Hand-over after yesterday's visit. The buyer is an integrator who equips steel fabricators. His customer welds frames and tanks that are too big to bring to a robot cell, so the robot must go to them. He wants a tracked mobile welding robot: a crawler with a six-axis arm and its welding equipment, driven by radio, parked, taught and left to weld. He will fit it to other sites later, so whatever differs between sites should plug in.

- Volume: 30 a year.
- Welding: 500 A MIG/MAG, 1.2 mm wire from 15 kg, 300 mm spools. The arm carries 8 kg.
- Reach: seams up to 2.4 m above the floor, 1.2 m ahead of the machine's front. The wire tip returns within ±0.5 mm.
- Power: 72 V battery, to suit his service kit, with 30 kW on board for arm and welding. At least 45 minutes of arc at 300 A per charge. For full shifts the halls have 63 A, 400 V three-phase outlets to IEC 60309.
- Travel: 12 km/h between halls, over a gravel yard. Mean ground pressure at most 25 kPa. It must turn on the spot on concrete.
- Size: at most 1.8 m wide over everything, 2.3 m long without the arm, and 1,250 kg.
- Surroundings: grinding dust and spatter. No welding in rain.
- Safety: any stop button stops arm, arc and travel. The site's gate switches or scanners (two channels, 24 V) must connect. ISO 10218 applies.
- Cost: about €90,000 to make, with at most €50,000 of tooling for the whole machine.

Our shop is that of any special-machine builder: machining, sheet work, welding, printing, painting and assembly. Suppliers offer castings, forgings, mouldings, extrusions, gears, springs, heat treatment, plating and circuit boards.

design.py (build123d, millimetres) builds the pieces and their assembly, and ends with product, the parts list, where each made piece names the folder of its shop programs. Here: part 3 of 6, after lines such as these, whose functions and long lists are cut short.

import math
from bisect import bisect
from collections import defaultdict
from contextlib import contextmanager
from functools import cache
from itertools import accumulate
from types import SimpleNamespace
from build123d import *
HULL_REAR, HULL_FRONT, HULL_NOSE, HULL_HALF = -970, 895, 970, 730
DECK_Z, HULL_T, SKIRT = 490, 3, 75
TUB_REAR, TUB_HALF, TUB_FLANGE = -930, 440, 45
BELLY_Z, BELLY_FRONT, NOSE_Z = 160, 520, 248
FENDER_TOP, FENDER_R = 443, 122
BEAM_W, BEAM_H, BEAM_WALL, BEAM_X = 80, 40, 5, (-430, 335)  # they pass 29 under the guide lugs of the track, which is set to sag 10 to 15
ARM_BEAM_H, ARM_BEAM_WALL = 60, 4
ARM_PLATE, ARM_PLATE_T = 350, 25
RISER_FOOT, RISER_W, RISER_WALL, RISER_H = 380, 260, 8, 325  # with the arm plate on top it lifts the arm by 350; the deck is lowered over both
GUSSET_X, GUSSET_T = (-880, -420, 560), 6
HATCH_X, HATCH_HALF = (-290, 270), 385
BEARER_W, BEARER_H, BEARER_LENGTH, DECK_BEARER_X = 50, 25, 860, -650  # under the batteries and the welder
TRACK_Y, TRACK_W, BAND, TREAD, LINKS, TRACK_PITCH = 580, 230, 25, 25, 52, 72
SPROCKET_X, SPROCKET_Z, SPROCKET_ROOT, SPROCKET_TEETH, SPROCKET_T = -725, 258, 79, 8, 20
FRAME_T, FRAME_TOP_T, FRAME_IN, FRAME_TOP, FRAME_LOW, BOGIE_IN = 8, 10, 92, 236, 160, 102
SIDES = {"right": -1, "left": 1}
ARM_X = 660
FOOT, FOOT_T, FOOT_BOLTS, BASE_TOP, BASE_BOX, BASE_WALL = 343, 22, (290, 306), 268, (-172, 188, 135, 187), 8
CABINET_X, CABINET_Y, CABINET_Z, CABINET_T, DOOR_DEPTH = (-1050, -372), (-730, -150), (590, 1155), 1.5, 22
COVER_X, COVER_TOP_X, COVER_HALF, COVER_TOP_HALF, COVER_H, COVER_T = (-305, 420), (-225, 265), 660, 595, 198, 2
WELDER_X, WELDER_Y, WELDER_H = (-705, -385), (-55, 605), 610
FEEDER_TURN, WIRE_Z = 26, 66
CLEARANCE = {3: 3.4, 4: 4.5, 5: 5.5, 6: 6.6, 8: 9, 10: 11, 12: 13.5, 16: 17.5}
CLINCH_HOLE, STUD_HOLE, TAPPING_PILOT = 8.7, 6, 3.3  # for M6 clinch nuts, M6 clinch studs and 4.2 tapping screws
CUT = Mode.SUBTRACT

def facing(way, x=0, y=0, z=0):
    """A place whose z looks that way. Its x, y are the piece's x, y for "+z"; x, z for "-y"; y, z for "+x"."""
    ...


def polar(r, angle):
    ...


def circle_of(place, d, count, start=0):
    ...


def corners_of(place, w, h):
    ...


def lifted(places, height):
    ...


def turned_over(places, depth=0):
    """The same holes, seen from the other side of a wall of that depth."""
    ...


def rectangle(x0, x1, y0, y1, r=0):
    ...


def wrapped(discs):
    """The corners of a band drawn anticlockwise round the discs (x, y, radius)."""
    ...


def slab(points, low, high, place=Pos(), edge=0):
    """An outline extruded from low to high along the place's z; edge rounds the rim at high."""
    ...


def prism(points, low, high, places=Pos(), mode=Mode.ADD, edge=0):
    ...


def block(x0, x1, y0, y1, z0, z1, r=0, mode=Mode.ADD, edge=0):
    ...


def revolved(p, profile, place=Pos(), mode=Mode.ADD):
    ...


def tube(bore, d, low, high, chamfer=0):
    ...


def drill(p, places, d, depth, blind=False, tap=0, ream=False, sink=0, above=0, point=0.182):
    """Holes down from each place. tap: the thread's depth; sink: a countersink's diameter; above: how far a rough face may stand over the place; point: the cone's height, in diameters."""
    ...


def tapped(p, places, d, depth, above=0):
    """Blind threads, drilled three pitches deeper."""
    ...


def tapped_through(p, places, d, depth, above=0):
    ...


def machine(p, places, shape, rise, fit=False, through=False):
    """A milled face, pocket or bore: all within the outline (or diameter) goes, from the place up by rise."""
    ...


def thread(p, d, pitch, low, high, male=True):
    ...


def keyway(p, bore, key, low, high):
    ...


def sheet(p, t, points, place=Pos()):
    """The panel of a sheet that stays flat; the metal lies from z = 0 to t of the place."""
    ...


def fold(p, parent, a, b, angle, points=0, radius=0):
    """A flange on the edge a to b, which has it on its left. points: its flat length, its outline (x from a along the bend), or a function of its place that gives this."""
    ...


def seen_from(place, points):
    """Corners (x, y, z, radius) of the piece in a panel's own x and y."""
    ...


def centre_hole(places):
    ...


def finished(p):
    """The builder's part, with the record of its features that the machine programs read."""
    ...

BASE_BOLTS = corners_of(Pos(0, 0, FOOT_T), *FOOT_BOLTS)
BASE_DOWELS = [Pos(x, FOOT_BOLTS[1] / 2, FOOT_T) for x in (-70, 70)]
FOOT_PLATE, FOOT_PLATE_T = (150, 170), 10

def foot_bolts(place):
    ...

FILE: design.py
@cache
def make_bogie_bush():
    outer = FRAME_IN + FRAME_T
    with BuildPart() as p:
        revolved(p, [(20, FRAME_IN - 6, -0.3), (25.05, FRAME_IN - 6, -0.8), (25.05, outer), (36, outer), (36, BOGIE_IN - 0.6), (20, BOGIE_IN - 0.6, -0.3)])
    return finished(p)


# ---- Track drive; z is the distance from the vehicle's middle

DOUBLER_T = 8
DRIVE_FACE, DRIVE_BEARINGS = TUB_HALF - HULL_T - DOUBLER_T, (432, 523)
DRIVE_BOLTS, SPROCKET_BOLTS = circle_of(Pos(), 132, 6), circle_of(Pos(), 78, 6)
DRIVE_KEYS = [(10, 35, 371, 421), (10, 35, 548, 598)]  # width, shaft, from, to
SPROCKET_IN, HUB_END = TRACK_Y - SPROCKET_T / 2, 604


@cache
def make_drive_housing():
    inner, outer = DRIVE_BEARINGS
    with BuildPart() as p:
        revolved(p, [(71.97, inner, -0.5), (89.9, inner, -1), (89.9, TUB_HALF), (160, TUB_HALF, -1), (160, TUB_HALF + 12, -1), (96, TUB_HALF + 12), (88, TUB_HALF + 20), (88, outer + 17, -1), (71.97, outer + 17, -0.5), (71.97, outer), (65, outer),
                     (65, inner + 17), (71.97, inner + 17)])
        drill(p, lifted(DRIVE_BOLTS, TUB_HALF + 12), CLEARANCE[10], 12)
    return finished(p)


@cache
def make_drive_shaft():
    collar = DRIVE_BEARINGS[0]
    with BuildPart() as p:
        revolved(p, [(0, 366), (34.98, 366, -1), (34.98, collar - 7), (44, collar - 7), (44, collar), (35, collar), (35, HUB_END - 1, -0.5), (24, HUB_END - 1), (24, HUB_END + 36, -2), (0, HUB_END + 36)])
        thread(p, 24, 3, HUB_END + 4, HUB_END + 36)
        centre_hole([Pos(0, 0, HUB_END + 36)])
        for width, d, low, high in DRIVE_KEYS:
            machine(p, facing("+x", d / 2 - width / 2), rectangle(-width / 2, width / 2, low, high, width / 2 - 0.01), width / 2, fit=True)
    return finished(p)


@cache
def make_key(width, length):
    """DIN 6885 A."""
    with BuildPart() as p:
        prism(rectangle(-width / 2 + 0.01, width / 2 - 0.01, 0.02, length - 0.02, width / 2 - 0.02), 0, {8: 7, 10: 8}[width])
    return finished(p)


@cache
def make_sprocket_hub():
    nose = DRIVE_BEARINGS[1] + 17
    with BuildPart() as p:
        revolved(p, [(35.07, nose, -0.5), (46, nose), (46, nose + 3), (56, nose + 4), (56, SPROCKET_IN - 14), (100, SPROCKET_IN - 14, -1), (100, SPROCKET_IN, -0.5), (55.95, SPROCKET_IN), (55.95, HUB_END, -1), (35.07, HUB_END, -0.5)])
        keyway(p, 35, 10, nose, HUB_END)
        tapped_through(p, lifted(SPROCKET_BOLTS, SPROCKET_IN), 10, 14)
    return finished(p)


@cache
def make_sprocket():
    tooth = [(SPROCKET_ROOT, -10.5, 5), (SPROCKET_ROOT + 23, -3.8, 4), (SPROCKET_ROOT + 23, 3.8, 4), (SPROCKET_ROOT, 10.5, 5)]
    with BuildPart() as p:
        sheet(p, SPROCKET_T, [(*polar(r, a + 360 * k / SPROCKET_TEETH), round_off) for k in range(SPROCKET_TEETH) for r, a, round_off in tooth + [(SPROCKET_ROOT + 0.6, 22.5, 40)]])
        drill(p, [Pos(0, 0, SPROCKET_T)], 56.3, SPROCKET_T)
        drill(p, lifted(SPROCKET_BOLTS, SPROCKET_T), CLEARANCE[10], SPROCKET_T)
    return finished(p)


@cache
def make_track_motor():
    """Brake, brushless motor and planetary gearbox in line; z = 0 is the gearbox's face."""
    with BuildPart() as p:
        revolved(p, [(0, -345), (120, -345, 8), (120, -300), (146, -300, 4), (146, -130), (156, -130), (156, -112), (140, -112), (140, -20), (156, -20), (156, 0, -1), (56.1, 0), (56.1, -30), (90.1, -30), (90.1, -75), (0, -75)])
        add([Rot(0, 0, a) * slab(rectangle(70, 78, -2, 2), -290, -140) for a in range(0, 360, 20)])
        block(-35, 35, 70, 100, -260, -180, 4)
        tapped(p, DRIVE_BOLTS, 10, 15)
    return finished(p)


@cache
def make_track_motor_output():
    with BuildPart() as p:
        revolved(p, [(0, -74.95), (90, -74.95), (90, -30.05), (56, -30.05), (56, -5), (35, -5), (35, -66), (0, -66)])
        keyway(p, 35, 10, -66, -5)
    return finished(p)


# ======== Hull, in the vehicle's coordinates ========

TUB_IN, TUB_TOP, TUB_FRONT = TUB_HALF - HULL_T, DECK_Z - HULL_T, HULL_FRONT - HULL_T
BEAM_Z = FRAME_TOP + FOOT_PLATE_T + BEAM_H / 2
DECK_SCREWS = [Pos(x, side * (TUB_HALF + 26), DECK_Z) for x in (-860, -560, -250, 200, 540, 840) for side in (-1, 1)]
NOSE_SLOPE = math.degrees(math.atan2(NOSE_Z - BELLY_Z, TUB_FRONT - BELLY_FRONT))


def drive_holes(p, place, t):
    drill(p, [place], 90.3, t)
    drill(p, [place * at for at in DRIVE_BOLTS], CLEARANCE[10], t)


@cache
def make_tub():
    t, half = HULL_T, TUB_IN - HULL_T
    low, high = BELLY_Z + 2 * t, TUB_TOP - 2 * t
    with BuildPart() as p:
        belly = sheet(p, t, rectangle(TUB_REAR, BELLY_FRONT, -half, half), Pos(0, 0, BELLY_Z))
        for side, a, b in ((1, (TUB_REAR, half), (BELLY_FRONT, half)), (-1, (BELLY_FRONT, -half), (TUB_REAR, -half))):
            y = side * TUB_IN
            shape = [(TUB_REAR, y, low), (BELLY_FRONT + 24, y, low), (TUB_FRONT, y, NOSE_Z), (TUB_FRONT, y, high), (TUB_REAR, y, high)]
            wall = fold(p, belly, a, b, 90, lambda place: seen_from(place, shape))
            ends = seen_from(wall.place, [(TUB_REAR, y, high), (TUB_FRONT - 8, y, high)])[::side]
            fold(p, wall, *ends, -90, TUB_FLANGE - t)
            inward = "-y" if side > 0 else "+y"
            drive_holes(p, facing(inward, SPROCKET_X, y, SPROCKET_Z), t)
            prism(rectangle(-BEAM_W / 2 - 0.2, BEAM_W / 2 + 0.2, -BEAM_H / 2 - 0.2, BEAM_H / 2 + 0.2, 8), -t, 0, [facing(inward, x, y, BEAM_Z) for x in BEAM_X], CUT)
        drill(p, lifted(DECK_SCREWS, -t), CLINCH_HOLE, t)
    return finished(p)


@cache
def make_nose_plate():
    t, turn = HULL_T, 90 - NOSE_SLOPE
    setback = 2 * t * math.tan(math.radians(turn / 2))
    run = math.hypot(TUB_FRONT - BELLY_FRONT, NOSE_Z - BELLY_Z) - setback
    with BuildPart() as p:
        slope = sheet(p, t, [(0.8, 3 - TUB_IN), (30, 3 - TUB_IN), (34, -TUB_IN), (run, -TUB_IN), (run, TUB_IN), (34, TUB_IN), (30, TUB_IN - 3), (0.8, TUB_IN - 3)], Pos(BELLY_FRONT, 0, BELLY_Z) * Rot(0, -NOSE_SLOPE, 0))
        fold(p, slope, (run, TUB_IN), (run, -TUB_IN), turn, TUB_TOP - 4 - NOSE_Z - setback)
    return finished(p)


SERVICE, SERVICE_T = facing("-x", TUB_REAR, 0, 325), 2  # opens the tub to the track motors and the drive tray
SERVICE_SCREWS = corners_of(SERVICE, 784, 220) + corners_of(SERVICE, 260, 282)
REAR_FITTINGS = {name: SERVICE * Pos(y, -65, SERVICE_T) for name, y in (("Isolator", -120), ("Charge socket", 40), ("Horn", 140))}
TUB_FAN, TUB_VENT = (SERVICE * Pos(y, -45, SERVICE_T) for y in (280, -280))  # air for the track motors and their controllers


def fitting_screws(place, span):
    return [place * Pos(x, 0) for x in (-span / 2, span / 2)]


@cache
def make_rear_plate():
    with BuildPart() as p:
        sheet(p, HULL_T, [(-TUB_IN, BELLY_Z + HULL_T, 3), (TUB_IN, BELLY_Z + HULL_T, 3), (TUB_IN, TUB_TOP), (-TUB_IN, TUB_TOP)], facing("+x", TUB_REAR))
        prism(rectangle(-375, 375, -125, 125, 25), -HULL_T, 0, SERVICE, CUT)
        drill(p, SERVICE_SCREWS, CLINCH_HOLE, HULL_T)
    return finished(p)


@cache
def make_service_panel():
    with BuildPart() as p:
        sheet(p, SERVICE_T, rectangle(-406, 406, -153, 153, 12), SERVICE)
        drill(p, lifted(SERVICE_SCREWS, SERVICE_T), CLEARANCE[6], SERVICE_T)
        drill(p, list(REAR_FITTINGS.values()), 46, SERVICE_T)
        drill(p, [TUB_FAN], 112, SERVICE_T)
        prism(rectangle(-55, 55, -42, 42, 5), -SERVICE_T, 0, TUB_VENT, CUT)
        drill(p, [at for place in REAR_FITTINGS.values() for at in fitting_screws(place, 62)] + fitting_screws(TUB_FAN, 132) + fitting_screws(TUB_VENT, 126), TAPPING_PILOT, SERVICE_T)
    return finished(p)


@cache
def make_doubler():
    with BuildPart() as p:
        sheet(p, DOUBLER_T, rectangle(-150, 220, -82, 170, 20))
        drive_holes(p, Pos(0, 0, DOUBLER_T), DOUBLER_T)
    return finished(p)


TRAY_SCREWS = [Pos(BEAM_X[0], y, BEAM_Z + BEAM_H / 2) for y in (-385, -130, 130, 385)]


def box_section(w, h, wall, length):
    """Along y, about its middle."""
    prism(rectangle(-w / 2, w / 2, -h / 2, h / 2, 2 * wall), -length / 2, length / 2, facing("-y"))
    prism(rectangle(wall - w / 2, w / 2 - wall, wall - h / 2, h / 2 - wall, wall), -length / 2, length / 2, facing("-y"), CUT)


BEAM_LENGTH = 2 * (TRACK_Y + 70)


@cache
def make_cross_beam():
    with BuildPart() as p:
        box_section(BEAM_W, BEAM_H, BEAM_WALL, BEAM_LENGTH)
        tapped_through(p, [Pos(0, at.position.Y, BEAM_H / 2) for at in TRAY_SCREWS], 4, BEAM_WALL)
    return finished(p)


@cache
def make_arm_beam():
    with BuildPart() as p:
        box_section(BEAM_W, ARM_BEAM_H, ARM_BEAM_WALL, 2 * TUB_IN)
    return finished(p)


@cache
def make_bearer():
    with BuildPart() as p:
        box_section(BEARER_W, BEARER_H, 2, BEARER_LENGTH)
    return finished(p)


@cache
def make_foot_plate():
    with BuildPart() as p:
        sheet(p, FOOT_PLATE_T, rectangle(-FOOT_PLATE[0] / 2, FOOT_PLATE[0] / 2, -FOOT_PLATE[1] / 2, FOOT_PLATE[1] / 2, 10))
        drill(p, foot_bolts(Pos(0, 0, FOOT_PLATE_T)), CLEARANCE[10], FOOT_PLATE_T)
    return finished(p)


@cache
def make_arm_plate():
    """Its top is z = 0."""
    half = ARM_PLATE / 2
    with BuildPart() as p:
        sheet(p, ARM_PLATE_T, rectangle(-half, half, -half, half, 15), Pos(0, 0, -ARM_PLATE_T))
        drill(p, [Pos()], 240, ARM_PLATE_T)
        tapped_through(p, lifted(BASE_BOLTS, -FOOT_T), 16, ARM_PLATE_T)
        drill(p, lifted(BASE_DOWELS, -FOOT_T), 10, 16, blind=True, ream=True)
    return finished(p)


@cache
def make_riser_foot():
    """Lies in the deck, on the arm beams; its top is z = 0."""
    half = RISER_FOOT / 2
    with BuildPart() as p:
        sheet(p, ARM_PLATE_T, rectangle(-half, half, -half, half, 15), Pos(0, 0, -ARM_PLATE_T))
        drill(p, [Pos()], 240, ARM_PLATE_T)
    return finished(p)


RISER = Pos(ARM_X, 0, DECK_Z + RISER_H / 2) * Rot(90, 0, 0)
CONDUIT_PORT = facing("-z", -(RISER_W - RISER_WALL) / 2 * math.tan(math.radians(FEEDER_TURN)), WIRE_Z + 7 - RISER_H / 2, -RISER_W / 2)  # in the riser's left side


@cache
def make_riser():
    """Stands upright between its foot and the arm plate."""
    with BuildPart() as p:
        box_section(RISER_W, RISER_W, RISER_WALL, RISER_H)
        drill(p, [CONDUIT_PORT], 30, RISER_WALL)
    return finished(p)


@cache
def make_gusset():
    """Carries the deck over the track; x is outward from the tub's wall, y is up from the deck's underside."""
    reach = HULL_HALF - TUB_HALF - 12
    with BuildPart() as p:
        sheet(p, GUSSET_T, [(0, -85), (reach, -22), (reach, 0), (TUB_FLANGE + 4, 0), (TUB_FLANGE + 4, -HULL_T), (8, -HULL_T), (0, -HULL_T - 8)])
    return finished(p)


FENDER_X, FENDER_Z = HULL_NOSE - FENDER_R, FENDER_TOP - FENDER_R + 4
FENDER_TURN = math.degrees(math.acos((HULL_FRONT - FENDER_X) / (FENDER_R - HULL_T)))
FENDER_Y = (TUB_HALF + 4, HULL_HALF - HULL_T)


def fender_edge(radius, low, high):
    """The corner (x, z, radius) that follows the fender between two angles."""
    x, z = polar(radius / math.cos(math.radians(high - low) / 2), (high + low) / 2)
    return FENDER_X + x, FENDER_Z + z, radius - 0.5


@cache
def make_fender():
    width = FENDER_Y[1] - FENDER_Y[0]
    with BuildPart() as p:
        front = sheet(p, HULL_T, rectangle(-width / 2, width / 2, NOSE_Z, FENDER_Z), facing("+x", HULL_NOSE - HULL_T))
        fold(p, front, (-width / 2, FENDER_Z), (width / 2, FENDER_Z), -FENDER_TURN, radius=FENDER_R - HULL_T)
    return finished(p)


@cache
def make_fender_cheek():
    top = polar(FENDER_R, FENDER_TURN)
    with BuildPart() as p:
        sheet(p, HULL_T, [(HULL_FRONT, NOSE_Z), (HULL_NOSE, NOSE_Z), fender_edge(FENDER_R, 0, FENDER_TURN), (FENDER_X + top[0], FENDER_Z + top[1]), (HULL_FRONT, FENDER_Z + top[1])])
    return finished(p)


# What the deck carries: the place of each unit, and its screws
PLINTH_X, PLINTH_W = (-955, -404), 60
PLINTH_SCREWS = [Pos(x, y, DECK_Z) for x in PLINTH_X for y in (-670, -210)]
COVER_SCREWS = [Pos(x, y, DECK_Z) for x, rows in ((COVER_X[0] - 18, (-600, -200, 200, 600)), (COVER_X[1] + 16, (-600, -340, 340, 600))) for y in rows]
HATCH_SCREWS = [Pos(x, y, DECK_Z) for x in (HATCH_X[0] + 30, HATCH_X[1] - 30) for y in (-HATCH_HALF - 14, HATCH_HALF + 14)]
WELDER = Pos(sum(WELDER_X) / 2, sum(WELDER_Y) / 2, DECK_Z)
COOLER, CABLE_EYE = Pos(-842, 545, DECK_Z), Pos(-895, 290, DECK_Z)  # the eye takes the mains cable's stocking grip
WIRE_X = -85  # the wire's line in the feeder, which aims at the waist's axis from beside the riser
FEEDER = Pos(ARM_X, 0, DECK_Z) * Rot(0, 0, FEEDER_TURN) * Pos(-WIRE_X, 306)
CHARGER = Pos(135, -545, DECK_Z)
WELDER_FEET, COOLER_FEET, FEEDER_FEET, CHARGER_FEET = corners_of(Pos(), 280, 684), corners_of(Pos(), 150, 324), corners_of(Pos(), 90, 186), corners_of(Pos(), 196, 60)
DECK_UNITS = [(WELDER, WELDER_FEET), (COOLER, COOLER_FEET), (CHARGER, CHARGER_FEET)]
TOUCH_PLATE, TOUCH_T, TOUCH_SCREWS = Pos(800, 335, DECK_Z), 10, [Pos(0, y) for y in (-58, 58)]
DECK_NUTS = PLINTH_SCREWS + COVER_SCREWS + HATCH_SCREWS + [unit * at for unit, feet in [*DECK_UNITS, (FEEDER, FEEDER_FEET), (TOUCH_PLATE, TOUCH_SCREWS)] for at in feet]
DECK_PORTS, PORT_D = [(-520, -260), (-520, -385)], 70  # under the cabinet
DECK_EARTH = Pos(-200, -480, TUB_TOP)

@cache
def make_deck():
    t, top = HULL_T, DECK_Z - 2 * HULL_T
    rear, front, half = HULL_REAR, HULL_FRONT - 2 * t, HULL_HALF - 2 * t
    end = polar(FENDER_R, FENDER_TURN)
    with BuildPart() as p:
        deck = sheet(p, t, rectangle(rear, front, -half, half), Pos(0, 0, TUB_TOP))
        side = [(HULL_REAR, top, 0), (HULL_REAR + 36, DECK_Z - SKIRT, 4), (HULL_FRONT + 8, DECK_Z - SKIRT, 25), (HULL_NOSE - 20, FENDER_Z + 20, 110), (HULL_NOSE - 20, NOSE_Z, 0), (HULL_NOSE, NOSE_Z, 0), fender_edge(FENDER_R, 0, FENDER_TURN),
                (FENDER_X + end[0], FENDER_Z + end[1], 0), (HULL_FRONT, top, 0)]
        for y, a, b in ((HULL_HALF, (rear, half), (front, half)), (-HULL_HALF, (front, -half), (rear, -half))):
            fold(p, deck, a, b, -90, lambda place: seen_from(place, [(x, y, z, r) for x, z, r in side]))
        wide, deep = 2 * half, top - FENDER_Z - end[1] + 8
        step = half - TUB_HALF
        fold(p, deck, (front, half), (front, -half), -90, [(-2.5, 0), (wide + 2.5, 0), (wide + 2.5, deep), (wide - step, deep), (wide - step, 16, 3), (step, 16, 3), (step, deep), (-2.5, deep)])
        block(ARM_X - RISER_FOOT / 2 - 2, ARM_X + RISER_FOOT / 2 + 2, -RISER_FOOT / 2 - 2, RISER_FOOT / 2 + 2, TUB_TOP, DECK_Z, 16, CUT)
        block(*HATCH_X, -HATCH_HALF, HATCH_HALF, TUB_TOP, DECK_Z, 20, CUT)
        drill(p, [Pos(x, y, DECK_Z) for x, y in DECK_PORTS], PORT_D, t)
        drill(p, DECK_SCREWS, CLEARANCE[6], t)
        drill(p, DECK_NUTS, CLINCH_HOLE, t)
        drill(p, [CABLE_EYE], CLEARANCE[10], t)
        drill(p, lifted([DECK_EARTH], t), STUD_HOLE, t)
    return finished(p)


@cache
def make_touch_plate():
    """The arm touches its edges with the wire, to find the tool point again after a change of tip or neck."""
    with BuildPart() as p:
        sheet(p, TOUCH_T, rectangle(-35, 35, -85, 85, 5))
        drill(p, lifted(TOUCH_SCREWS, TOUCH_T), CLEARANCE[6], TOUCH_T)
    return finished(p)


INVERTER = Pos(10, -160, DECK_Z + HULL_T)
INVERTER_SIZE, INVERTER_FEET = (440, 390, 180), corners_of(Pos(), 400, 414)
INVERTER_TERMINALS = {name: facing("+y", x, INVERTER_SIZE[1] / 2 + 12, 135) for name, x in (("plus", -165), ("minus", -130))} | {"out": facing("-x", -INVERTER_SIZE[0] / 2 - 12, 160, 42)}
HATCH_PORT, HATCH_EARTH = Pos(-235, 265, DECK_Z + HULL_T), Pos(-240, -330, DECK_Z)


def unit_feet(size):
    """The two ears of a boxed unit."""
    return [Pos(x * (size[0] / 2 + 8), 0) for x in (-1, 1)]


@cache
def make_hatch():
    with BuildPart() as p:
        sheet(p, HULL_T, rectangle(HATCH_X[0] - 10, HATCH_X[1] + 10, -HATCH_HALF - 28, HATCH_HALF + 28, 15), Pos(0, 0, DECK_Z))
        drill(p, lifted(HATCH_SCREWS, HULL_T), CLEARANCE[6], HULL_T)
        drill(p, [HATCH_PORT], PORT_D, HULL_T)
        drill(p, lifted([HATCH_EARTH], HULL_T), STUD_HOLE, HULL_T)
        drill(p, [INVERTER * at for at in INVERTER_FEET], CLINCH_HOLE, HULL_T)
    return finished(p)


# ---- Batteries and travel electrics

BATTERY_SIZE, BATTERY_PITCH, BATTERY_BAR, BATTERY_BAR_LENGTH, BATTERY_FLOOR = (172, 364, 275), 190, 25, 480, BELLY_Z + HULL_T
BATTERY_X, BATTERY_POLE = sum(HATCH_X) / 2, 150
BATTERIES = [Pos(BATTERY_X - side * k * BATTERY_PITCH, side * 190, BATTERY_FLOOR) for side in (-1, 1) for k in (-1, 0, 1)]
BATTERY_RODS = [at * Pos(way * BATTERY_PITCH / 2, 0, 8) for at in BATTERIES[1::3] for way in (-1, 1)]  # between the blocks: nuts, bars and blocks all lift out through the hatch


@cache
def make_battery():
    w, l, h = BATTERY_SIZE
    with BuildPart() as p:
        block(2 - w / 2, w / 2 - 2, 2 - l / 2, l / 2 - 2, 0, h - 24, 6)
        block(-w / 2, w / 2, -l / 2, l / 2, h - 24, h, 6, edge=3)
        prism(18, h, h + 14, [Pos(0, y) for y in (-BATTERY_POLE, BATTERY_POLE)])
    return finished(p)


@cache
def make_battery_frame():
    w, l, _ = BATTERY_SIZE
    with BuildPart() as p:
        sheet(p, 8, rectangle(-312, 290, -392, 392, 12), Pos(0, 0, BATTERY_FLOOR))
        prism(rectangle(1.5 - w / 2, w / 2 - 1.5, 1.5 - l / 2, l / 2 - 1.5, 4), 0, 8, BATTERIES, CUT)
        tapped_through(p, BATTERY_RODS, 8, 8)
    return finished(p)


@cache
def make_battery_bar():
    """Along y, about its middle."""
    with BuildPart() as p:
        box_section(BATTERY_BAR, BATTERY_BAR, 2, BATTERY_BAR_LENGTH)
        drill(p, [Pos(0, y, BATTERY_BAR / 2) for y in (-BATTERY_PITCH / 2, BATTERY_PITCH / 2)], CLEARANCE[8], BATTERY_BAR)
    return finished(p)


TRAY_T = 6
TRAY_Z = BEAM_Z + BEAM_H / 2 + TRAY_T
# name: size, and its places on the tray
TRAY_UNITS = {"Track controller": ((180, 130, 70), [(-510, -295), (-510, 295)]), "Main contactor": ((70, 60, 75), [(-600, -25), (-600, -165)]), "Main fuse": ((80, 35, 40), [(-600, 100)]),
              "Converter": ((150, 90, 45), [(-500, 93)]), "Travel controller": ((150, 70, 45), [(-500, -93)]),
              "Fuse block": ((120, 45, 45), [(-607, 260)]), "Minus busbar": ((120, 45, 45), [(-607, -300)]), "Brake chopper": ((240, 64, 70), [(-388, 0)])}


def tray_place(x, y):
    return Pos(x, y, TRAY_Z) * Rot(0, 0, 90)


@cache
def make_tray():
    with BuildPart() as p:
        sheet(p, TRAY_T, rectangle(-636, -350, -410, 410, 10), Pos(0, 0, TRAY_Z - TRAY_T))
        drill(p, lifted(TRAY_SCREWS, TRAY_T), CLEARANCE[4], TRAY_T)
        tapped_through(p, [tray_place(*spot) * at for size, spots in TRAY_UNITS.values() for spot in spots for at in unit_feet(size)], 4, TRAY_T)
    return finished(p)


def boxed(size, fins):
    """An electrical unit's case; its keyed plugs or covered terminals stand on top."""
    w, l, h = size
    block(-w / 2, w / 2, -l / 2, l / 2, 0, h - 8, 3)
    prism(rectangle(-min(w / 6, 18), min(w / 6, 18), -7, 7, 2), h - 8, h, [Pos(x * w / 4, 0) for x in (-1, 1)])
    if fins:
        prism(rectangle(-2, 2, 12, l / 2 - 4), h - 18, h - 8, [Rot(0, 0, a) * Pos((k + 0.5 - fins / 2) * w / (fins + 1), 0) for k in range(fins) for a in (0, 180)], CUT)


def with_feet(p, feet, t=4):
    """Two rails along y that carry the screws."""
    x, y, _ = feet[-1].position
    prism(rectangle(-14, 14, -y - 10, y + 10, 5), 0, t, [Pos(-x, 0), Pos(x, 0)])
    drill(p, lifted(feet, t), CLEARANCE[6], t)


@cache
def make_unit(size, fins=0):
    """A small unit on a 3 thick foot with two ears."""
    w, l, _ = size
    with BuildPart() as p:
        block(-w / 2 - 15, w / 2 + 15, -min(l / 2, 20), min(l / 2, 20), 0, 3, 4)
        boxed(size, fins)
        drill(p, lifted(unit_feet(size), 3), CLEARANCE[4], 3)
    return finished(p)


@cache
def make_contactor(size):
    """Coil and mirror contact have a plug of their own, apart from the main terminals."""
    with BuildPart() as p:
        add(make_unit(size))
        prism(rectangle(-12, 12, -4, 4, 1), -8, 0, coil_plug(size))
    return finished(p)


def coil_plug(size):
    return Pos(0, size[1] / 2 - 6, size[2])


@cache
def make_inverter():
    """Its own fan blows the 1.5 kW that it loses through the cover, from the rear opening to the front one."""
    w, l, h = INVERTER_SIZE
    with BuildPart() as p:
        block(-w / 2, w / 2, -l / 2, l / 2, 0, h, 4)
        prism(rectangle(20 - l / 2, l / 2 - 60, -3, 3), w / 2 - 5, w / 2, [facing(way, z=z) for way in ("+x", "-x") for z in range(30, h - 20, 14)], CUT)
        prism(28, -12, 0, list(INVERTER_TERMINALS.values()))
        with_feet(p, INVERTER_FEET)
    return finished(p)


@cache
def make_panel_fitting(kind):
    """A flanged switch or socket; the panel's face is z = 0."""
    with BuildPart() as p:
        block(-37, 37, -33, 33, 0, 4, 5)
        prism(44, -38, 0)
        if kind == "switch":
            prism(48, 4, 20, edge=2)
            block(-7, 7, -24, 24, 20, 40, 4, edge=2)
        else:
            prism(rectangle(-24, 24, -27, 27, 8), 4, 34, edge=3)
            block(-26, 26, -31, 29, 34, 40, 8, edge=2)
        drill(p, fitting_screws(Pos(0, 0, 4), 62), 4.5, 4)
    return finished(p)


@cache
def make_horn():
    """The panel's face is z = 0."""
    with BuildPart() as p:
        block(-37, 37, -33, 33, 0, 4, 5)
        prism(44, -38, 0)
        prism(36, -16, 4, mode=CUT)
        drill(p, fitting_screws(Pos(0, 0, 4), 62), 4.5, 4)
    return finished(p)


@cache
def make_stop_button():
    with BuildPart() as p:
        revolved(p, [(0, -45), (22, -45), (22, 0), (30, 0), (30, 10), (20, 10), (20, 18), (40, 18), (40, 30, 8), (0, 32)])
    return finished(p)


@cache
def make_reset_button():
    with BuildPart() as p:
        revolved(p, [(0, -45), (22, -45), (22, 0), (30, 0), (30, 10, 2), (22, 10), (22, 12, 1), (0, 12)])
    return finished(p)


@cache
def make_mains_inlet():
    """IEC 60309, 63 A, with its cap on; the wall's face is z = 0. A coupler that is pushed in opens its two contacts."""
    with BuildPart() as p:
        block(-55, 55, -45, 45, 0, 6, 8)
        revolved(p, [(0, -25), (48, -25), (48, 6), (76, 6), (76, 72), (82, 72), (82, 88, 4), (0, 88)])
        drill(p, lifted(INLET_BOLTS, 6), CLEARANCE[6], 6)
    return finished(p)


@cache
def make_eye_bolt():
    """DIN 580, M10."""
    with BuildPart() as p:
        revolved(p, [(0, -17), (10, -17, -1), (10, 0), (25, 0), (25, 6, 1), (14, 10), (0, 10)])
        add(facing("+x", z=22.6) * Solid.make_torus(17.5, 5))
        thread(p, 10, 1.5, -17, 0)
    return finished(p)


@cache
def make_button_nut():
    with BuildPart() as p:
        revolved(p, tube(22, 30, 0, 6))
    return finished(p)


# ======== The yellow cover ========

COVER_OPENING, COVER_WINDOW = 290, (62, 240, 46, 140)


def cover_side(side):
    """A place on the outside of the sloping side, at the deck's level and x = 0."""
    lean = math.degrees(math.atan2(COVER_HALF - COVER_TOP_HALF, COVER_H - COVER_T))
    return Pos(0, side * COVER_HALF, DECK_Z) * Rot(side * lean, 0, 0) * facing("+y" if side > 0 else "-y") * Pos(0, 0, COVER_T)


COVER_SOCKET = cover_side(-1) * Pos(-150, 95)
COVER_STOP = cover_side(1) * Pos(180, -150)
COVER_EARTH = Pos(COVER_X[0] - 18, -150, DECK_Z)


@cache
def make_cover():
    """Top and both sides; the back and the two cheeks are welded in."""
    t, h = COVER_T, COVER_H - COVER_T
    (rear, front), (top_rear, top_front) = ((x0 - 1, x1 + 1) for x0, x1 in (COVER_X, COVER_TOP_X))
    angle = math.atan2(h, COVER_HALF - COVER_TOP_HALF)
    half = COVER_TOP_HALF - t * math.tan(angle / 2)
    with BuildPart() as p:
        top = sheet(p, t, rectangle(top_rear, top_front, -half, half), Pos(0, 0, DECK_Z + h))
        for side in SIDES.values():
            hem = [(x, side * COVER_HALF, DECK_Z) for x in (front, rear)[::side]]
            fold(p, top, *[(x, side * half) for x in (top_rear, top_front)[::side]], -math.degrees(angle), lambda place: [(0, 0), (top_front - top_rear, 0), *seen_from(place, hem)])
        a, b, low, high = COVER_WINDOW
        prism([(a, low, 4), (b - 22, low, 4), (b, high, 4), (a, high, 4)], -t - 1, 1, cover_side(-1), CUT)
        prism(rectangle(-215, -40, -150, -40, 25), -t - 1, 1, cover_side(1), CUT)
        drill(p, [COVER_SOCKET], 46, t)
        drill(p, [COVER_STOP], 22.3, t)
        drill(p, fitting_screws(COVER_SOCKET, 62), TAPPING_PILOT, t)
    return finished(p)


@cache
def make_cover_end(side):
    """A sloping wall on a foot: the back (0), with the opening for cables and air, or a cheek at the front (-1, 1)."""
    t, h, front = COVER_T, COVER_H - COVER_T, abs(side)
    way, low, high = 2 * front - 1, COVER_X[front], COVER_TOP_X[front]
    angle = math.atan2(h, abs(low - high))
    bend = low - way * t * (1 / math.tan(angle) - math.tan(angle / 2))
    span = lambda half: sorted((side * COVER_OPENING, side * half) if side else (-half, half))
    y0, y1 = span(COVER_HALF - 1.2)
    ridge = [(high, y, DECK_Z + h, 3) for y in span(COVER_TOP_HALF)[::-way]]
    with BuildPart() as p:
        foot = sheet(p, t, rectangle(*sorted((bend, low + way * 32)), y0, y1), Pos(0, 0, DECK_Z))
        fold(p, foot, *[(bend, y) for y in (y0, y1)[::way]], math.degrees(angle), lambda place: [(0, 0), (y1 - y0, 0), *seen_from(place, ridge)])
        drill(p, [at for at in lifted(COVER_SCREWS, t) if way * at.position.X > 0 and y0 < at.position.Y < y1], CLEARANCE[6], t)
        if not side:
            prism(rectangle(-190, 560, -150, -35, 25), -t - 1, 1, Pos(low, 0, DECK_Z) * Rot(0, 90 - math.degrees(angle), 0) * facing("-x"), CUT)
            drill(p, lifted([COVER_EARTH], t), STUD_HOLE, t)
    return finished(p)


# ======== Cabinet, in the vehicle's coordinates ========

CABINET_FRONT = CABINET_Y[0] + DOOR_DEPTH + 2
CABINET_FLOOR_T, CABINET_RETURN = 3, 22
HINGE_AXIS, HINGE_Z = (CABINET_X[1] + 5, CABINET_Y[0] - 5), (724, 1024)
SIDE_GRIP = facing("+x", CABINET_X[1], -420, 1030)
CABINET_FAN = facing("-x", CABINET_X[0], -330, 1010)
CABINET_STOP, RESET, CHANGEOVER, GUARD_SOCKET = (facing("-x", CABINET_X[0], y, z) for y, z in ((-570, 1080), (-570, 1000), (-400, 720), (-570, 720)))
MAINS_INLET, INLET_BOLTS = facing("+y", -988, CABINET_Y[1], 640), corners_of(Pos(), 84, 64)
BEACON = Pos(-722, -205, CABINET_Z[1])
CABINET_PORTS = [facing("+y", x, CABINET_Y[1], 635) for x in (-470, -560, -722)]
PANEL_GAP, PANEL_T = 14, 4
PANEL = facing("-y", sum(CABINET_X) / 2, CABINET_Y[1] - CABINET_T - PANEL_GAP - PANEL_T, 900)
PANEL_SCREWS = corners_of(PANEL, 600, 410)
PANEL_UNITS = {"Servo drive": ((150, 62, 150), [(x, 120, 90) for x in range(-245, 131, 75)]), "Robot controller": ((150, 80, 140), [(225, 110, 90)]), "Cabinet supply": ((125, 60, 110), [(-272, -85, 90)]),
               "Control breaker": ((85, 36, 75), [(-215, -40, 90)]), "Breaker": ((85, 54, 75), [(-48, -40, 90)]), "Welder breaker": ((85, 54, 75), [(14, -40, 90)]),
               "Drive contactor": ((80, 45, 90), [(x, -85, 90) for x in (-168, -106)]), "Braking resistor": ((200, 40, 30), [(-165, -195, 0)]),
               "Safety relay": ((100, 45, 115), [(255, -65, 90)]), "Welder contactor": ((80, 55, 110), [(15, -190, 0), (175, -190, 0)])}
BOARD, BOARD_SIZE, BOARD_GAP = PANEL * Pos(130, -80), (160, 130), 10
PANEL_EARTH, CABINET_EARTH = PANEL * Pos(260, -150, -PANEL_T), facing("-x", CABINET_X[1], -520, 645)
CABINET_SADDLE = facing("-x", CABINET_X[1] - CABINET_T, -590, 645)
BOARD_SCREWS = [Pos(x, y) for x in (-75, 0, 75) for y in (-60, 0, 60)]
STOP_ROW, ARM_ROW, BRAKE_ROW, TRAVEL_ROW = 50, 34, -24, -44
BOARD_PLUGS = {"supply": (-62.5, 55), "pendant": (-42, STOP_ROW), "cabinet": (-20, STOP_ROW), "cover": (2, STOP_ROW), "radio": (24, STOP_ROW), "relay in": (46, STOP_ROW),
               "relay out": (-39, ARM_ROW), "arm": (-8, ARM_ROW), "welder": (36, ARM_ROW), "reset": (62, ARM_ROW), "brakes": (18, BRAKE_ROW),
               "guard": (-55, TRAVEL_ROW), "relay travel": (-21, TRAVEL_ROW), "inlet": (16, TRAVEL_ROW), "tracks": (50, TRAVEL_ROW)}


def hinge_screws(z, moving):
    x, y = HINGE_AXIS
    return [facing("-y", x - 24, CABINET_Y[0], z + up) if moving else facing("+x", CABINET_X[1], y + 42, z + up) for up in (-14, 14)]


def panel_place(x, y, turn):
    return PANEL * Pos(x, y) * Rot(0, 0, turn)


@cache
def make_cabinet_shell():
    """Back and both sides, with a return at the front for the door's seal."""
    t, (x0, x1), (z0, z1) = CABINET_T, CABINET_X, CABINET_Z
    depth, height = CABINET_Y[1] - CABINET_FRONT - 4 * t, z1 - z0 - t
    with BuildPart() as p:
        back = sheet(p, t, rectangle(x0 + 2 * t, x1 - 2 * t, z0, z0 + height), facing("-y", y=CABINET_Y[1]))
        for a, b in (((x0 + 2 * t, z0), (x0 + 2 * t, z0 + height)), ((x1 - 2 * t, z0 + height), (x1 - 2 * t, z0))):
            side = fold(p, back, a, b, 90, depth)
            fold(p, side, (0, depth), (height, depth), 90, CABINET_RETURN)
        prism(rectangle(-36, 36, -19, 19, 4), -t, 0, SIDE_GRIP, CUT)
        drill(p, [CABINET_FAN], 112, t)
        drill(p, CABINET_PORTS + [MAINS_INLET], 50, t)
        drill(p, [CHANGEOVER, GUARD_SOCKET], 46, t)
        drill(p, [CABINET_STOP, RESET], 22.3, t)
        drill(p, fitting_screws(CHANGEOVER, 62) + fitting_screws(GUARD_SOCKET, 62), TAPPING_PILOT, t)
        drill(p, [MAINS_INLET * at for at in INLET_BOLTS] + [MAIN_SWITCH * at for at in lifted(MAIN_BREAKER_SCREWS, t)], CLEARANCE[6], t)
        drill(p, turned_over([CABINET_EARTH]), STUD_HOLE, t)
        drill(p, fitting_screws(SIDE_GRIP, 84) + fitting_screws(CABINET_FAN, 132) + [at for z in HINGE_Z for at in hinge_screws(z, False)], TAPPING_PILOT, t)
        drill(p, lifted(PANEL_SCREWS, -PANEL_GAP - PANEL_T), CLEARANCE[6], t)
    return finished(p)


@cache
def make_cabinet_roof():
    t, (x0, x1) = CABINET_T, CABINET_X
    with BuildPart() as p:
        lip = (x1 - CABINET_RETURN - 2 * t - 1, CABINET_FRONT + 2 * t), (x0 + CABINET_RETURN + 2 * t + 1, CABINET_FRONT + 2 * t)
        roof = sheet(p, t, rectangle(x0, x1, CABINET_FRONT + 2 * t, CABINET_Y[1], 2), Pos(0, 0, CABINET_Z[1] - t))
        fold(p, roof, *lip, -90, CABINET_RETURN)
        drill(p, [BEACON], 16, t)
        drill(p, fitting_screws(BEACON, 74), TAPPING_PILOT, t)
    return finished(p)


@cache
def make_cabinet_floor():
    t, wall, (x0, x1) = CABINET_FLOOR_T, CABINET_T, CABINET_X
    front = CABINET_FRONT + 2 * t
    with BuildPart() as p:
        floor = sheet(p, t, rectangle(x0 + wall, x1 - wall, front, CABINET_Y[1] - wall, 2), Pos(0, 0, CABINET_Z[0]))
        fold(p, floor, (x1 - CABINET_RETURN - 5, front), (x0 + CABINET_RETURN + 5, front), 90, CABINET_RETURN)
        drill(p, lifted(PLINTH_SCREWS, CABINET_Z[0] - DECK_Z + t), CLEARANCE[6], t)
        drill(p, [Pos(x, y, CABINET_Z[0] + t) for x, y in DECK_PORTS], PORT_D, t)
    return finished(p)


PLINTH_H, PLINTH_Y = CABINET_Z[0] - DECK_Z, (CABINET_FRONT - 8 + CABINET_Y[1]) / 2


@cache
def make_plinth():
    with BuildPart() as p:
        box_section(PLINTH_W, PLINTH_H, 3, CABINET_Y[1] - CABINET_FRONT)
        holes = [Pos(0, at.position.Y - PLINTH_Y, PLINTH_H / 2) for at in PLINTH_SCREWS[:2]]
        drill(p, holes + turned_over(holes, PLINTH_H), CLEARANCE[6], 3)
    return finished(p)


@cache
def make_plinth_cap():
    with BuildPart() as p:
        prism(rectangle(-PLINTH_W / 2, PLINTH_W / 2, -PLINTH_H / 2, PLINTH_H / 2, 6), 0, 3, edge=1.5)
        prism(rectangle(2.95 - PLINTH_W / 2, PLINTH_W / 2 - 2.95, 2.95 - PLINTH_H / 2, PLINTH_H / 2 - 2.95, 3), -14, 0)
        prism(rectangle(5 - PLINTH_W / 2, PLINTH_W / 2 - 5, 5 - PLINTH_H / 2, PLINTH_H / 2 - 5, 2), -14, 0, mode=CUT)
    return finished(p)


def on_door(x, z):
    return facing("-y", x, CABINET_Y[0], z)


MAIN_SWITCH, LATCH, KEY_SWITCH, PENDANT_SOCKET = on_door(-1000, 1047), on_door(-945, 860), on_door(-886, 648), on_door(-725, 718)
MAIN_BREAKER_SEAT = facing("-x", CABINET_X[0] + CABINET_T - MAIN_SWITCH.position.X, 0, -85)  # on the side wall, behind the main switch
MAIN_BREAKER_SCREWS = corners_of(MAIN_BREAKER_SEAT, 90, 50)
MAIN_LINE, MAIN_LOAD = (facing("+x", 48, y, MAIN_BREAKER_SEAT.position.Z) for y in (50, -50))
DOOR_VENTS = [on_door(-742, 1045), on_door(-735, 828)]
HOLDER_X, HOLDER_W, HOLDER_T, HOLDER_TOP, HOLDER_LEAN = -570, 170, 3, 1135, 20
HOLDER_SCREWS = [on_door(HOLDER_X + x, z) for x in (-60, 60) for z in (1112, 1082)]
HOOK = on_door(-510, 720)
DOOR_EARTH, DOOR_SADDLE = facing("+y", -640, CABINET_Y[0], 930), facing("+y", -480, CABINET_Y[0] + CABINET_T, 900)


@cache
def make_door():
    t, (x0, x1), (z0, z1) = CABINET_T, CABINET_X, CABINET_Z
    corners = [(x0 + 2 * t, z0 + 2 * t), (x0 + 2 * t, z1 - 2 * t), (x1 - 2 * t, z1 - 2 * t), (x1 - 2 * t, z0 + 2 * t)]
    with BuildPart() as p:
        front = sheet(p, t, corners, facing("-y", y=CABINET_Y[0] + t))
        for a, b in zip(corners, corners[1:] + corners[:1]):
            fold(p, front, a, b, -90, DOOR_DEPTH - 2 * t)
        prism(rectangle(-55, 55, -42, 42, 5), -t, 0, DOOR_VENTS, CUT)
        prism(rectangle(-48, 48, -10, 10, 3), -t, 0, PENDANT_SOCKET, CUT)
        drill(p, [MAIN_SWITCH], 46, t)
        drill(p, turned_over([DOOR_EARTH]), STUD_HOLE, t)
        drill(p, [LATCH, KEY_SWITCH], 22.3, t)
        screws = fitting_screws(MAIN_SWITCH, 62) + fitting_screws(PENDANT_SOCKET, 122) + fitting_screws(HOOK, 24) + HOLDER_SCREWS + [LATCH * Pos(0, -104), LATCH * Pos(0, 17)]
        drill(p, screws + [at for vent in DOOR_VENTS for at in fitting_screws(vent, 126)] + [at for z in HINGE_Z for at in hinge_screws(z, True)], TAPPING_PILOT, t)
    return finished(p)


@cache
def make_main_switch():
    """The handle on the door."""
    with BuildPart() as p:
        add(make_panel_fitting("switch"))
        prism(44, -38, -16, mode=CUT)
        block(-5, 5, -4.05, 4.05, -16, -3, mode=CUT)
    return finished(p)


@cache
def make_main_breaker():
    """In the main switch's coordinates: the breaker in its side bracket, its rotary drive with the square shaft, and two terminal shrouds."""
    wall, _, middle = MAIN_BREAKER_SEAT.position
    with BuildPart() as p:
        block(wall, 40, -65, 65, middle - 40, middle + 40, 3)
        block(-22, 22, -30, 30, middle + 40, -30, 4)
        block(-4, 4, -4, 4, -30, -4, edge=1)
        prism(rectangle(-12, 12, -33, 33, 2), -8, 0, [MAIN_LINE, MAIN_LOAD])
        tapped(p, MAIN_BREAKER_SCREWS, 6, 13)
    return finished(p)


@cache
def make_door_gasket():
    """30 high when free; drawn as the shut door squeezes it, by a quarter."""
    (x0, x1), (z0, z1) = CABINET_X, CABINET_Z
    with BuildPart() as p:
        for inset, mode in ((4, Mode.ADD), (16, CUT)):
            prism(rectangle(x0 + inset, x1 - inset, z0 + inset, z1 - inset, 20 - inset), 0, CABINET_FRONT - CABINET_Y[0] - CABINET_T, facing("-y", y=CABINET_FRONT), mode)
    return finished(p)


@cache
def make_mounting_panel():
    with BuildPart() as p:
        sheet(p, PANEL_T, rectangle(-312, 312, -222, 222, 8), Pos(0, 0, -PANEL_T))
        drill(p, corners_of(Pos(), 600, 410), CLINCH_HOLE, PANEL_T)
        drill(p, [PANEL.inverse() * PANEL_EARTH * Pos(0, 0, PANEL_T)], STUD_HOLE, PANEL_T)
        tapped_through(p, [PANEL.inverse() * panel_place(*spot) * at for size, spots in PANEL_UNITS.values() for spot in spots for at in unit_feet(size)], 4, PANEL_T)
        tapped_through(p, [PANEL.inverse() * BOARD * at for at in BOARD_SCREWS], 3, PANEL_T)
    return finished(p)


@cache
def make_stop_board():
    with BuildPart() as p:
        block(-BOARD_SIZE[0] / 2, BOARD_SIZE[0] / 2, -BOARD_SIZE[1] / 2, BOARD_SIZE[1] / 2, 0, 1.6)
        drill(p, lifted(BOARD_SCREWS, 1.6), 3.2, 1.6)
    return finished(p)


@cache
def make_saddle():
    """With its tie drawn round the cables, which run along x."""
    with BuildPart() as p:
        block(-19, 19, -19, 19, 0, 4, 3)
        prism(38, -4, 4, facing("+x", z=21))
        prism(34, -4, 4, facing("+x", z=21.5), CUT)
    return finished(p)


@cache
def make_hinge_leaf(moving):
    """On the hinge's axis. The fixed leaf has the two outer knuckles and the pin."""
    with BuildPart() as p:
        if moving:
            block(-33, -4, 2, 5, -24, 24)
            block(-6.2, 6.2, -6.2, 6.2, -24.1, 24.1, mode=CUT)
            block(-8, -2, 1, 5, -10, 10)
            prism(10, -10, 10)
            prism(4.1, -10, 10, mode=CUT)
            drill(p, [facing("-y", -24, 2, z) for z in (-14, 14)], 4.5, 3)
        else:
            block(-5, -2, 6.5, 52, -24, 24)
            for low, high in ((-24, -10.1), (10.1, 24)):
                prism(10, low, high)
                block(-4.8, -2, 0, 8, low, high)
            prism(4, -12, 12)
            drill(p, [facing("+x", -2, 42, z) for z in (-14, 14)], 4.5, 3)
    return finished(p)


LATCH_REACH, LATCH_BEHIND, TONGUE_T = LATCH.position.X - CABINET_X[0] - 10, CABINET_Y[0] - CABINET_FRONT - CABINET_T, 6


@cache
def make_latch_body():
    with BuildPart() as p:
        prism(rectangle(-16, 16, -112, 24, 14), 0, 5, edge=2)
        prism(22, -18, 0)
        prism(12.1, -18, 5, mode=CUT)
        drill(p, [Pos(0, y, 5) for y in (-104, 17)], 4.5, 5)
    return finished(p)


@cache
def make_latch_handle():
    with BuildPart() as p:
        prism(20, 5.05, 12)
        prism(rectangle(-11, 11, -96, 11, 10), 11, 22, edge=3)
        prism(12, LATCH_BEHIND, 6)
        prism(16, LATCH_BEHIND, -18.05)
        prism(rectangle(-4, 4, -4, 4), LATCH_BEHIND - TONGUE_T + 0.2, LATCH_BEHIND)
        tapped(p, [facing("-z", z=LATCH_BEHIND - TONGUE_T + 0.2)], 5, 12)
    return finished(p)


@cache
def make_latch_tongue():
    """Closes behind the cabinet's return; its bevelled edges draw the door in."""
    with BuildPart() as p:
        prism(rectangle(-LATCH_REACH, 12, -12, 12, 6), -TONGUE_T, 0)
        prism(rectangle(-4.02, 4.02, -4.02, 4.02), -TONGUE_T, 0, mode=CUT)
        for side in (-1, 1):
            prism([(3 * side, 0), (12 * side, 0), (12 * side, -3)], -LATCH_REACH, 22 - LATCH_REACH, facing("+x"), CUT)
    return finished(p)


@cache
def make_vent():
    with BuildPart() as p:
        block(-70, 70, -53, 53, 0, 6, 4, edge=2)
        block(-54, 54, -41, 41, -14, 0, 5)
        prism(rectangle(-50, 50, -2.2, 2.2), -14, 6, [Pos(0, y) for y in range(-36, 37, 9)], CUT)
        drill(p, fitting_screws(Pos(0, 0, 6), 126), 4.5, 6)
    return finished(p)


@cache
def make_fan():
    with BuildPart() as p:
        block(-74, 74, -66, 66, 0, 6, 6, edge=2)
        prism(110, -38, 0)
        prism(102, -38, 2, mode=CUT)
        prism(42, -34, 3)
        prism(rectangle(-42, 42, -2.5, 2.5), 2, 6, [Pos(0, y) for y in range(-27, 28, 9)], CUT)
        drill(p, fitting_screws(Pos(0, 0, 6), 132), 4.5, 6)
    return finished(p)


@cache
def make_side_grip():
    with BuildPart() as p:
        block(-49, 49, -26, 26, 0, 3, 3)
        block(-35.5, 35.5, -18.5, 18.5, -20, 0, 4)
        block(-33, 33, -16, 8, -18, 3, 3, CUT)
        block(-33, 33, -16, 16, -18, -3, 3, CUT)
        drill(p, fitting_screws(Pos(0, 0, 3), 84), 4.5, 3)
    return finished(p)


@cache
def make_pendant_socket():
    with BuildPart() as p:
        block(-70, 70, -17, 17, 0, 3, 3)
        block(-47, 47, -9.5, 9.5, -20, 0, 3)
        prism(24, 3, 24, Pos(-34, 0), edge=2)
        prism(20, 3, 10, Pos(0, 0), edge=2)
        drill(p, fitting_screws(Pos(0, 0, 3), 122), 4.5, 3)
    return finished(p)


@cache
def make_key_switch():
    with BuildPart() as p:
        revolved(p, [(0, -40), (22, -40), (22, 0), (29, 0), (29, 9, 2), (0, 9)])
        block(-1.2, 1.2, -10, 10, 9, 32)
    return finished(p)


@cache
def make_beacon():
    with BuildPart() as p:
        prism(rectangle(-43, 43, -12, 12, 8), 0, 3)
        revolved(p, [(0, 0), (64, 0), (64, 115, 5), (0, 115)])
        drill(p, fitting_screws(Pos(0, 0, 3), 74), 4.5, 3)
    return finished(p)


HOLDER_KNEE, HOLDER_SLOPE, HOLDER_SHELF, PENDANT_PEG = 1066, 262, 62, 29


@cache
def make_pendant_holder():
    """One strip: a hood, the back on the door, a slope, and a shelf with a lip and a hole for the pendant's peg."""
    w, t = HOLDER_W, HOLDER_T
    with BuildPart() as p:
        back = sheet(p, t, rectangle(-w / 2, w / 2, HOLDER_KNEE, HOLDER_TOP - 2 * t), on_door(HOLDER_X, 0))
        hood = fold(p, back, (-w / 2, HOLDER_TOP - 2 * t), (w / 2, HOLDER_TOP - 2 * t), 90, 62)
        fold(p, hood, (0, 62), (w, 62), 70, [(0, 0), (w, 0), (w, 28, 8), (0, 28, 8)])
        slope = fold(p, back, (w / 2, HOLDER_KNEE), (-w / 2, HOLDER_KNEE), HOLDER_LEAN, HOLDER_SLOPE)
        shelf = fold(p, slope, (0, HOLDER_SLOPE), (w, HOLDER_SLOPE), 90, HOLDER_SHELF)
        fold(p, shelf, (0, HOLDER_SHELF), (w, HOLDER_SHELF), 90, [(0, 0), (w, 0), (w, 10, 6), (w / 2 + 14, 10, 2), (w / 2 + 14, 4, 2), (w / 2 - 14, 4, 2), (w / 2 - 14, 10, 2), (0, 10, 6)])
        drill(p, lifted(HOLDER_SCREWS, t), 4.5, t)
        drill(p, [shelf.place * Pos(w / 2, PENDANT_PEG - t, t)], 21, t)
    return finished(p)


@cache
def make_holder_cheek():
    """Props the slope off the door; x is the vehicle's y from the door's face, y is up from the holder's knee."""
    slope = lambda run: polar(run, 270 - HOLDER_LEAN)
    start = 2 * HOLDER_T * math.tan(math.radians(HOLDER_LEAN / 2))
    with BuildPart() as p:
        sheet(p, HOLDER_T, [(0, slope(20)[1]), slope(20), slope(240), (slope(240)[0] + 12, slope(240)[1]), (0, -135)], Pos(0, -start))
    return finished(p)


@cache
def make_cable_hook():
    with BuildPart() as p:
        back = sheet(p, HOLDER_T, [(-22, -38), (22, -38), (22, 14, 6), (-22, 14, 6)])
        arm = fold(p, back, (22, -38), (-22, -38), 90, 88)
        fold(p, arm, (0, 88), (44, 88), 70, [(0, 0), (44, 0), (44, 28, 8), (0, 28, 8)])
        drill(p, fitting_screws(Pos(0, 0, HOLDER_T), 24), 4.5, HOLDER_T)
    return finished(p)


@cache
def make_pendant():
    """Its back is z = 0 and its foot y = 0: body, side grips, straps, two rows of keys and the jog knob."""
    with BuildPart() as p:
        prism([(-88, 0, 14), (88, 0, 14), (104, 40, 30), (104, 215, 20), (88, 252, 16), (-88, 252, 16), (-104, 215, 20), (-104, 40, 30)], 0, 58, edge=9)
        block(-68, 68, 40, 222, 56, 58, 3, CUT)
        for side in (-1, 1):
            prism(wrapped([(side * 108, 45, 17), (side * 108, 150, 20)]), 4, 46, edge=10)
            prism(wrapped([(side * 128, 40, 26), (side * 134, 130, 24)]), 14, 34)
            prism(wrapped([(side * 134, 44, 14), (side * 140, 126, 12)]), 14, 34, mode=CUT)
        prism(42, 100, 136, facing("+x", 0, 205, 30), edge=5)
        prism(18, 0, 14, facing("-y", -96, 22, 28))
        prism(20, 0, 5, facing("-y", z=PENDANT_PEG), edge=1)
        prism(rectangle(-6, 6, -4.5, 4.5, 2), 50, 60, [Pos(x, y) for x in (-81, 81) for y in range(62, 208, 18)])
        prism([(-1, -1), (4, -1), (-1, 4)], -110, 110, facing("+x"), CUT)
    return finished(p)


@cache
def make_pendant_stop():
    with BuildPart() as p:
        revolved(p, [(0, 0), (20, 0), (20, 10), (36, 10), (36, 24, 7), (0, 25)])
    return finished(p)


@cache
def make_tapping_screw(length):
    with BuildPart() as p:
        revolved(p, [(0, -length), (0.8, -length), (4.2, 3.36 - length), (4.2, 0), (8, 0), (8, 2), (5.2, 3.5), (0, 3.5)])
        prism(rectangle(-2, 2, -0.45, 0.45), 2, 3.5, [Pos(), Rot(0, 0, 90)], CUT)
    return finished(p)


# ======== Welding equipment, bought ========

WELDER_HALF, WELDER_LONG, BEZEL = (WELDER_X[1] - WELDER_X[0]) / 2, (WELDER_Y[1] - WELDER_Y[0]) / 2, 38
WELDER_NIPPLES = [facing("-x", -WELDER_HALF - 15, y, 370) for y in (-10, 40)]  # cooling water, to and from the welding lead


@cache
def make_welder_case():
    """With its lifting bow and the screws of its side panels."""
    w, l = WELDER_HALF, WELDER_LONG - BEZEL
    with BuildPart() as p:
        prism(rectangle(-w, w, 4, WELDER_H, 10), -l, l, facing("-y"))
        prism(rectangle(-l, l, 140, 142), w - 1, w, [facing("+x"), facing("+x") * Pos(0, 0, 1 - 2 * w)], CUT)
        bow = lambda t: [(t - 120, WELDER_H), (120 - t, WELDER_H), (112 - t, WELDER_H + 46 - t, 24 - t), (0, WELDER_H + 74 - t, 120 - t), (t - 112, WELDER_H + 46 - t, 24 - t)]
        add(slab(bow(0), -12, 12, facing("+x")) - slab(bow(16), -12, 12, facing("+x")))
        prism(9, w, w + 2.5, [facing(way, 0, y, z) for way in ("+x", "-x") for y in (20 - l, 0, l - 20) for z in (30, 230, WELDER_H - 25)], edge=1.5)
        prism(14, -15, 0, WELDER_NIPPLES)
        with_feet(p, WELDER_FEET)
    return finished(p)


WORK_CLAMP = Pos(340, -245, DECK_Z)  # parked in the cover's opening


@cache
def make_work_clamp():
    """The magnet that takes the welding current back from the workpiece."""
    with BuildPart() as p:
        revolved(p, [(0, 0), (45, 0), (45, 22, 3), (22, 22), (22, 40), (34, 40), (34, 56, 4), (0, 56)])
    return finished(p)


@cache
def make_welder_end():
    """Front or back moulding with louvres, sockets and a carrying bar; z = 0 lies on the case."""
    w = WELDER_HALF + 2
    with BuildPart() as p:
        prism(rectangle(-w, w, 12, WELDER_H + 2, 12), 0, BEZEL, edge=6)
        prism(rectangle(-125, 125, -5, 5), BEZEL - 10, BEZEL, [Pos(0, y) for y in range(150, 420, 22)], CUT)
        block(-125, 125, 440, 575, BEZEL - 6, BEZEL, 6, CUT)
        prism(30, BEZEL - 6, BEZEL + 14, [Pos(x, 480) for x in (-80, 0, 80)], edge=3)
        prism(38, BEZEL, BEZEL + 10, [Pos(x, 85) for x in (-80, 0, 80)])
        prism(rectangle(-10, 10, WELDER_H - 10, WELDER_H + 52, 6), 6, BEZEL - 6, [Pos(x, 0) for x in (14 - w, w - 14)])
        prism(20, 14 - w, w - 14, facing("+x", 0, WELDER_H + 40, BEZEL / 2))
    return finished(p)


@cache
def make_cooler():
    with BuildPart() as p:
        block(-105, 105, -150, 150, 4, 400, 8, edge=6)
        prism(rectangle(-110, 110, -4, 4), 100, 105, [facing("-x", z=z) for z in range(60, 300, 20)], CUT)
        prism(50, 400, 418, Pos(0, 90), edge=3)
        prism(14, 150, 172, [facing("-y", x, 0, 370) for x in (-25, 25)])
        with_feet(p, COOLER_FEET)
    return finished(p)


SPOOL, FEEDER_OUTLET, FEEDER_SOCKET = facing("+x", WIRE_X - 50, 174, 200), facing("-y", WIRE_X, -96, WIRE_Z), facing("-x", WIRE_X - 70, -40, 50)

@cache
def make_feeder():
    """The four-roll drive in its box, and the arm with the braked hub for the spool."""
    with BuildPart() as p:
        block(-59, 59, -81, 81, 4, 10, 6)
        block(WIRE_X - 62, 55, -81, 29, 10, 130, 6, edge=5)
        prism(wrapped([(174, 200, 40), (-45, 115, 10), (12, 70, 10)]), WIRE_X - 60, WIRE_X - 50, facing("+x"))
        revolved(p, [(0, 0), (51.8, 0), (51.8, 99, -1), (40, 99), (40, 114, -1), (0, 114)], SPOOL)
        prism(22, -15, 0, [FEEDER_OUTLET, FEEDER_SOCKET])
        with_feet(p, FEEDER_FEET)
    return finished(p)
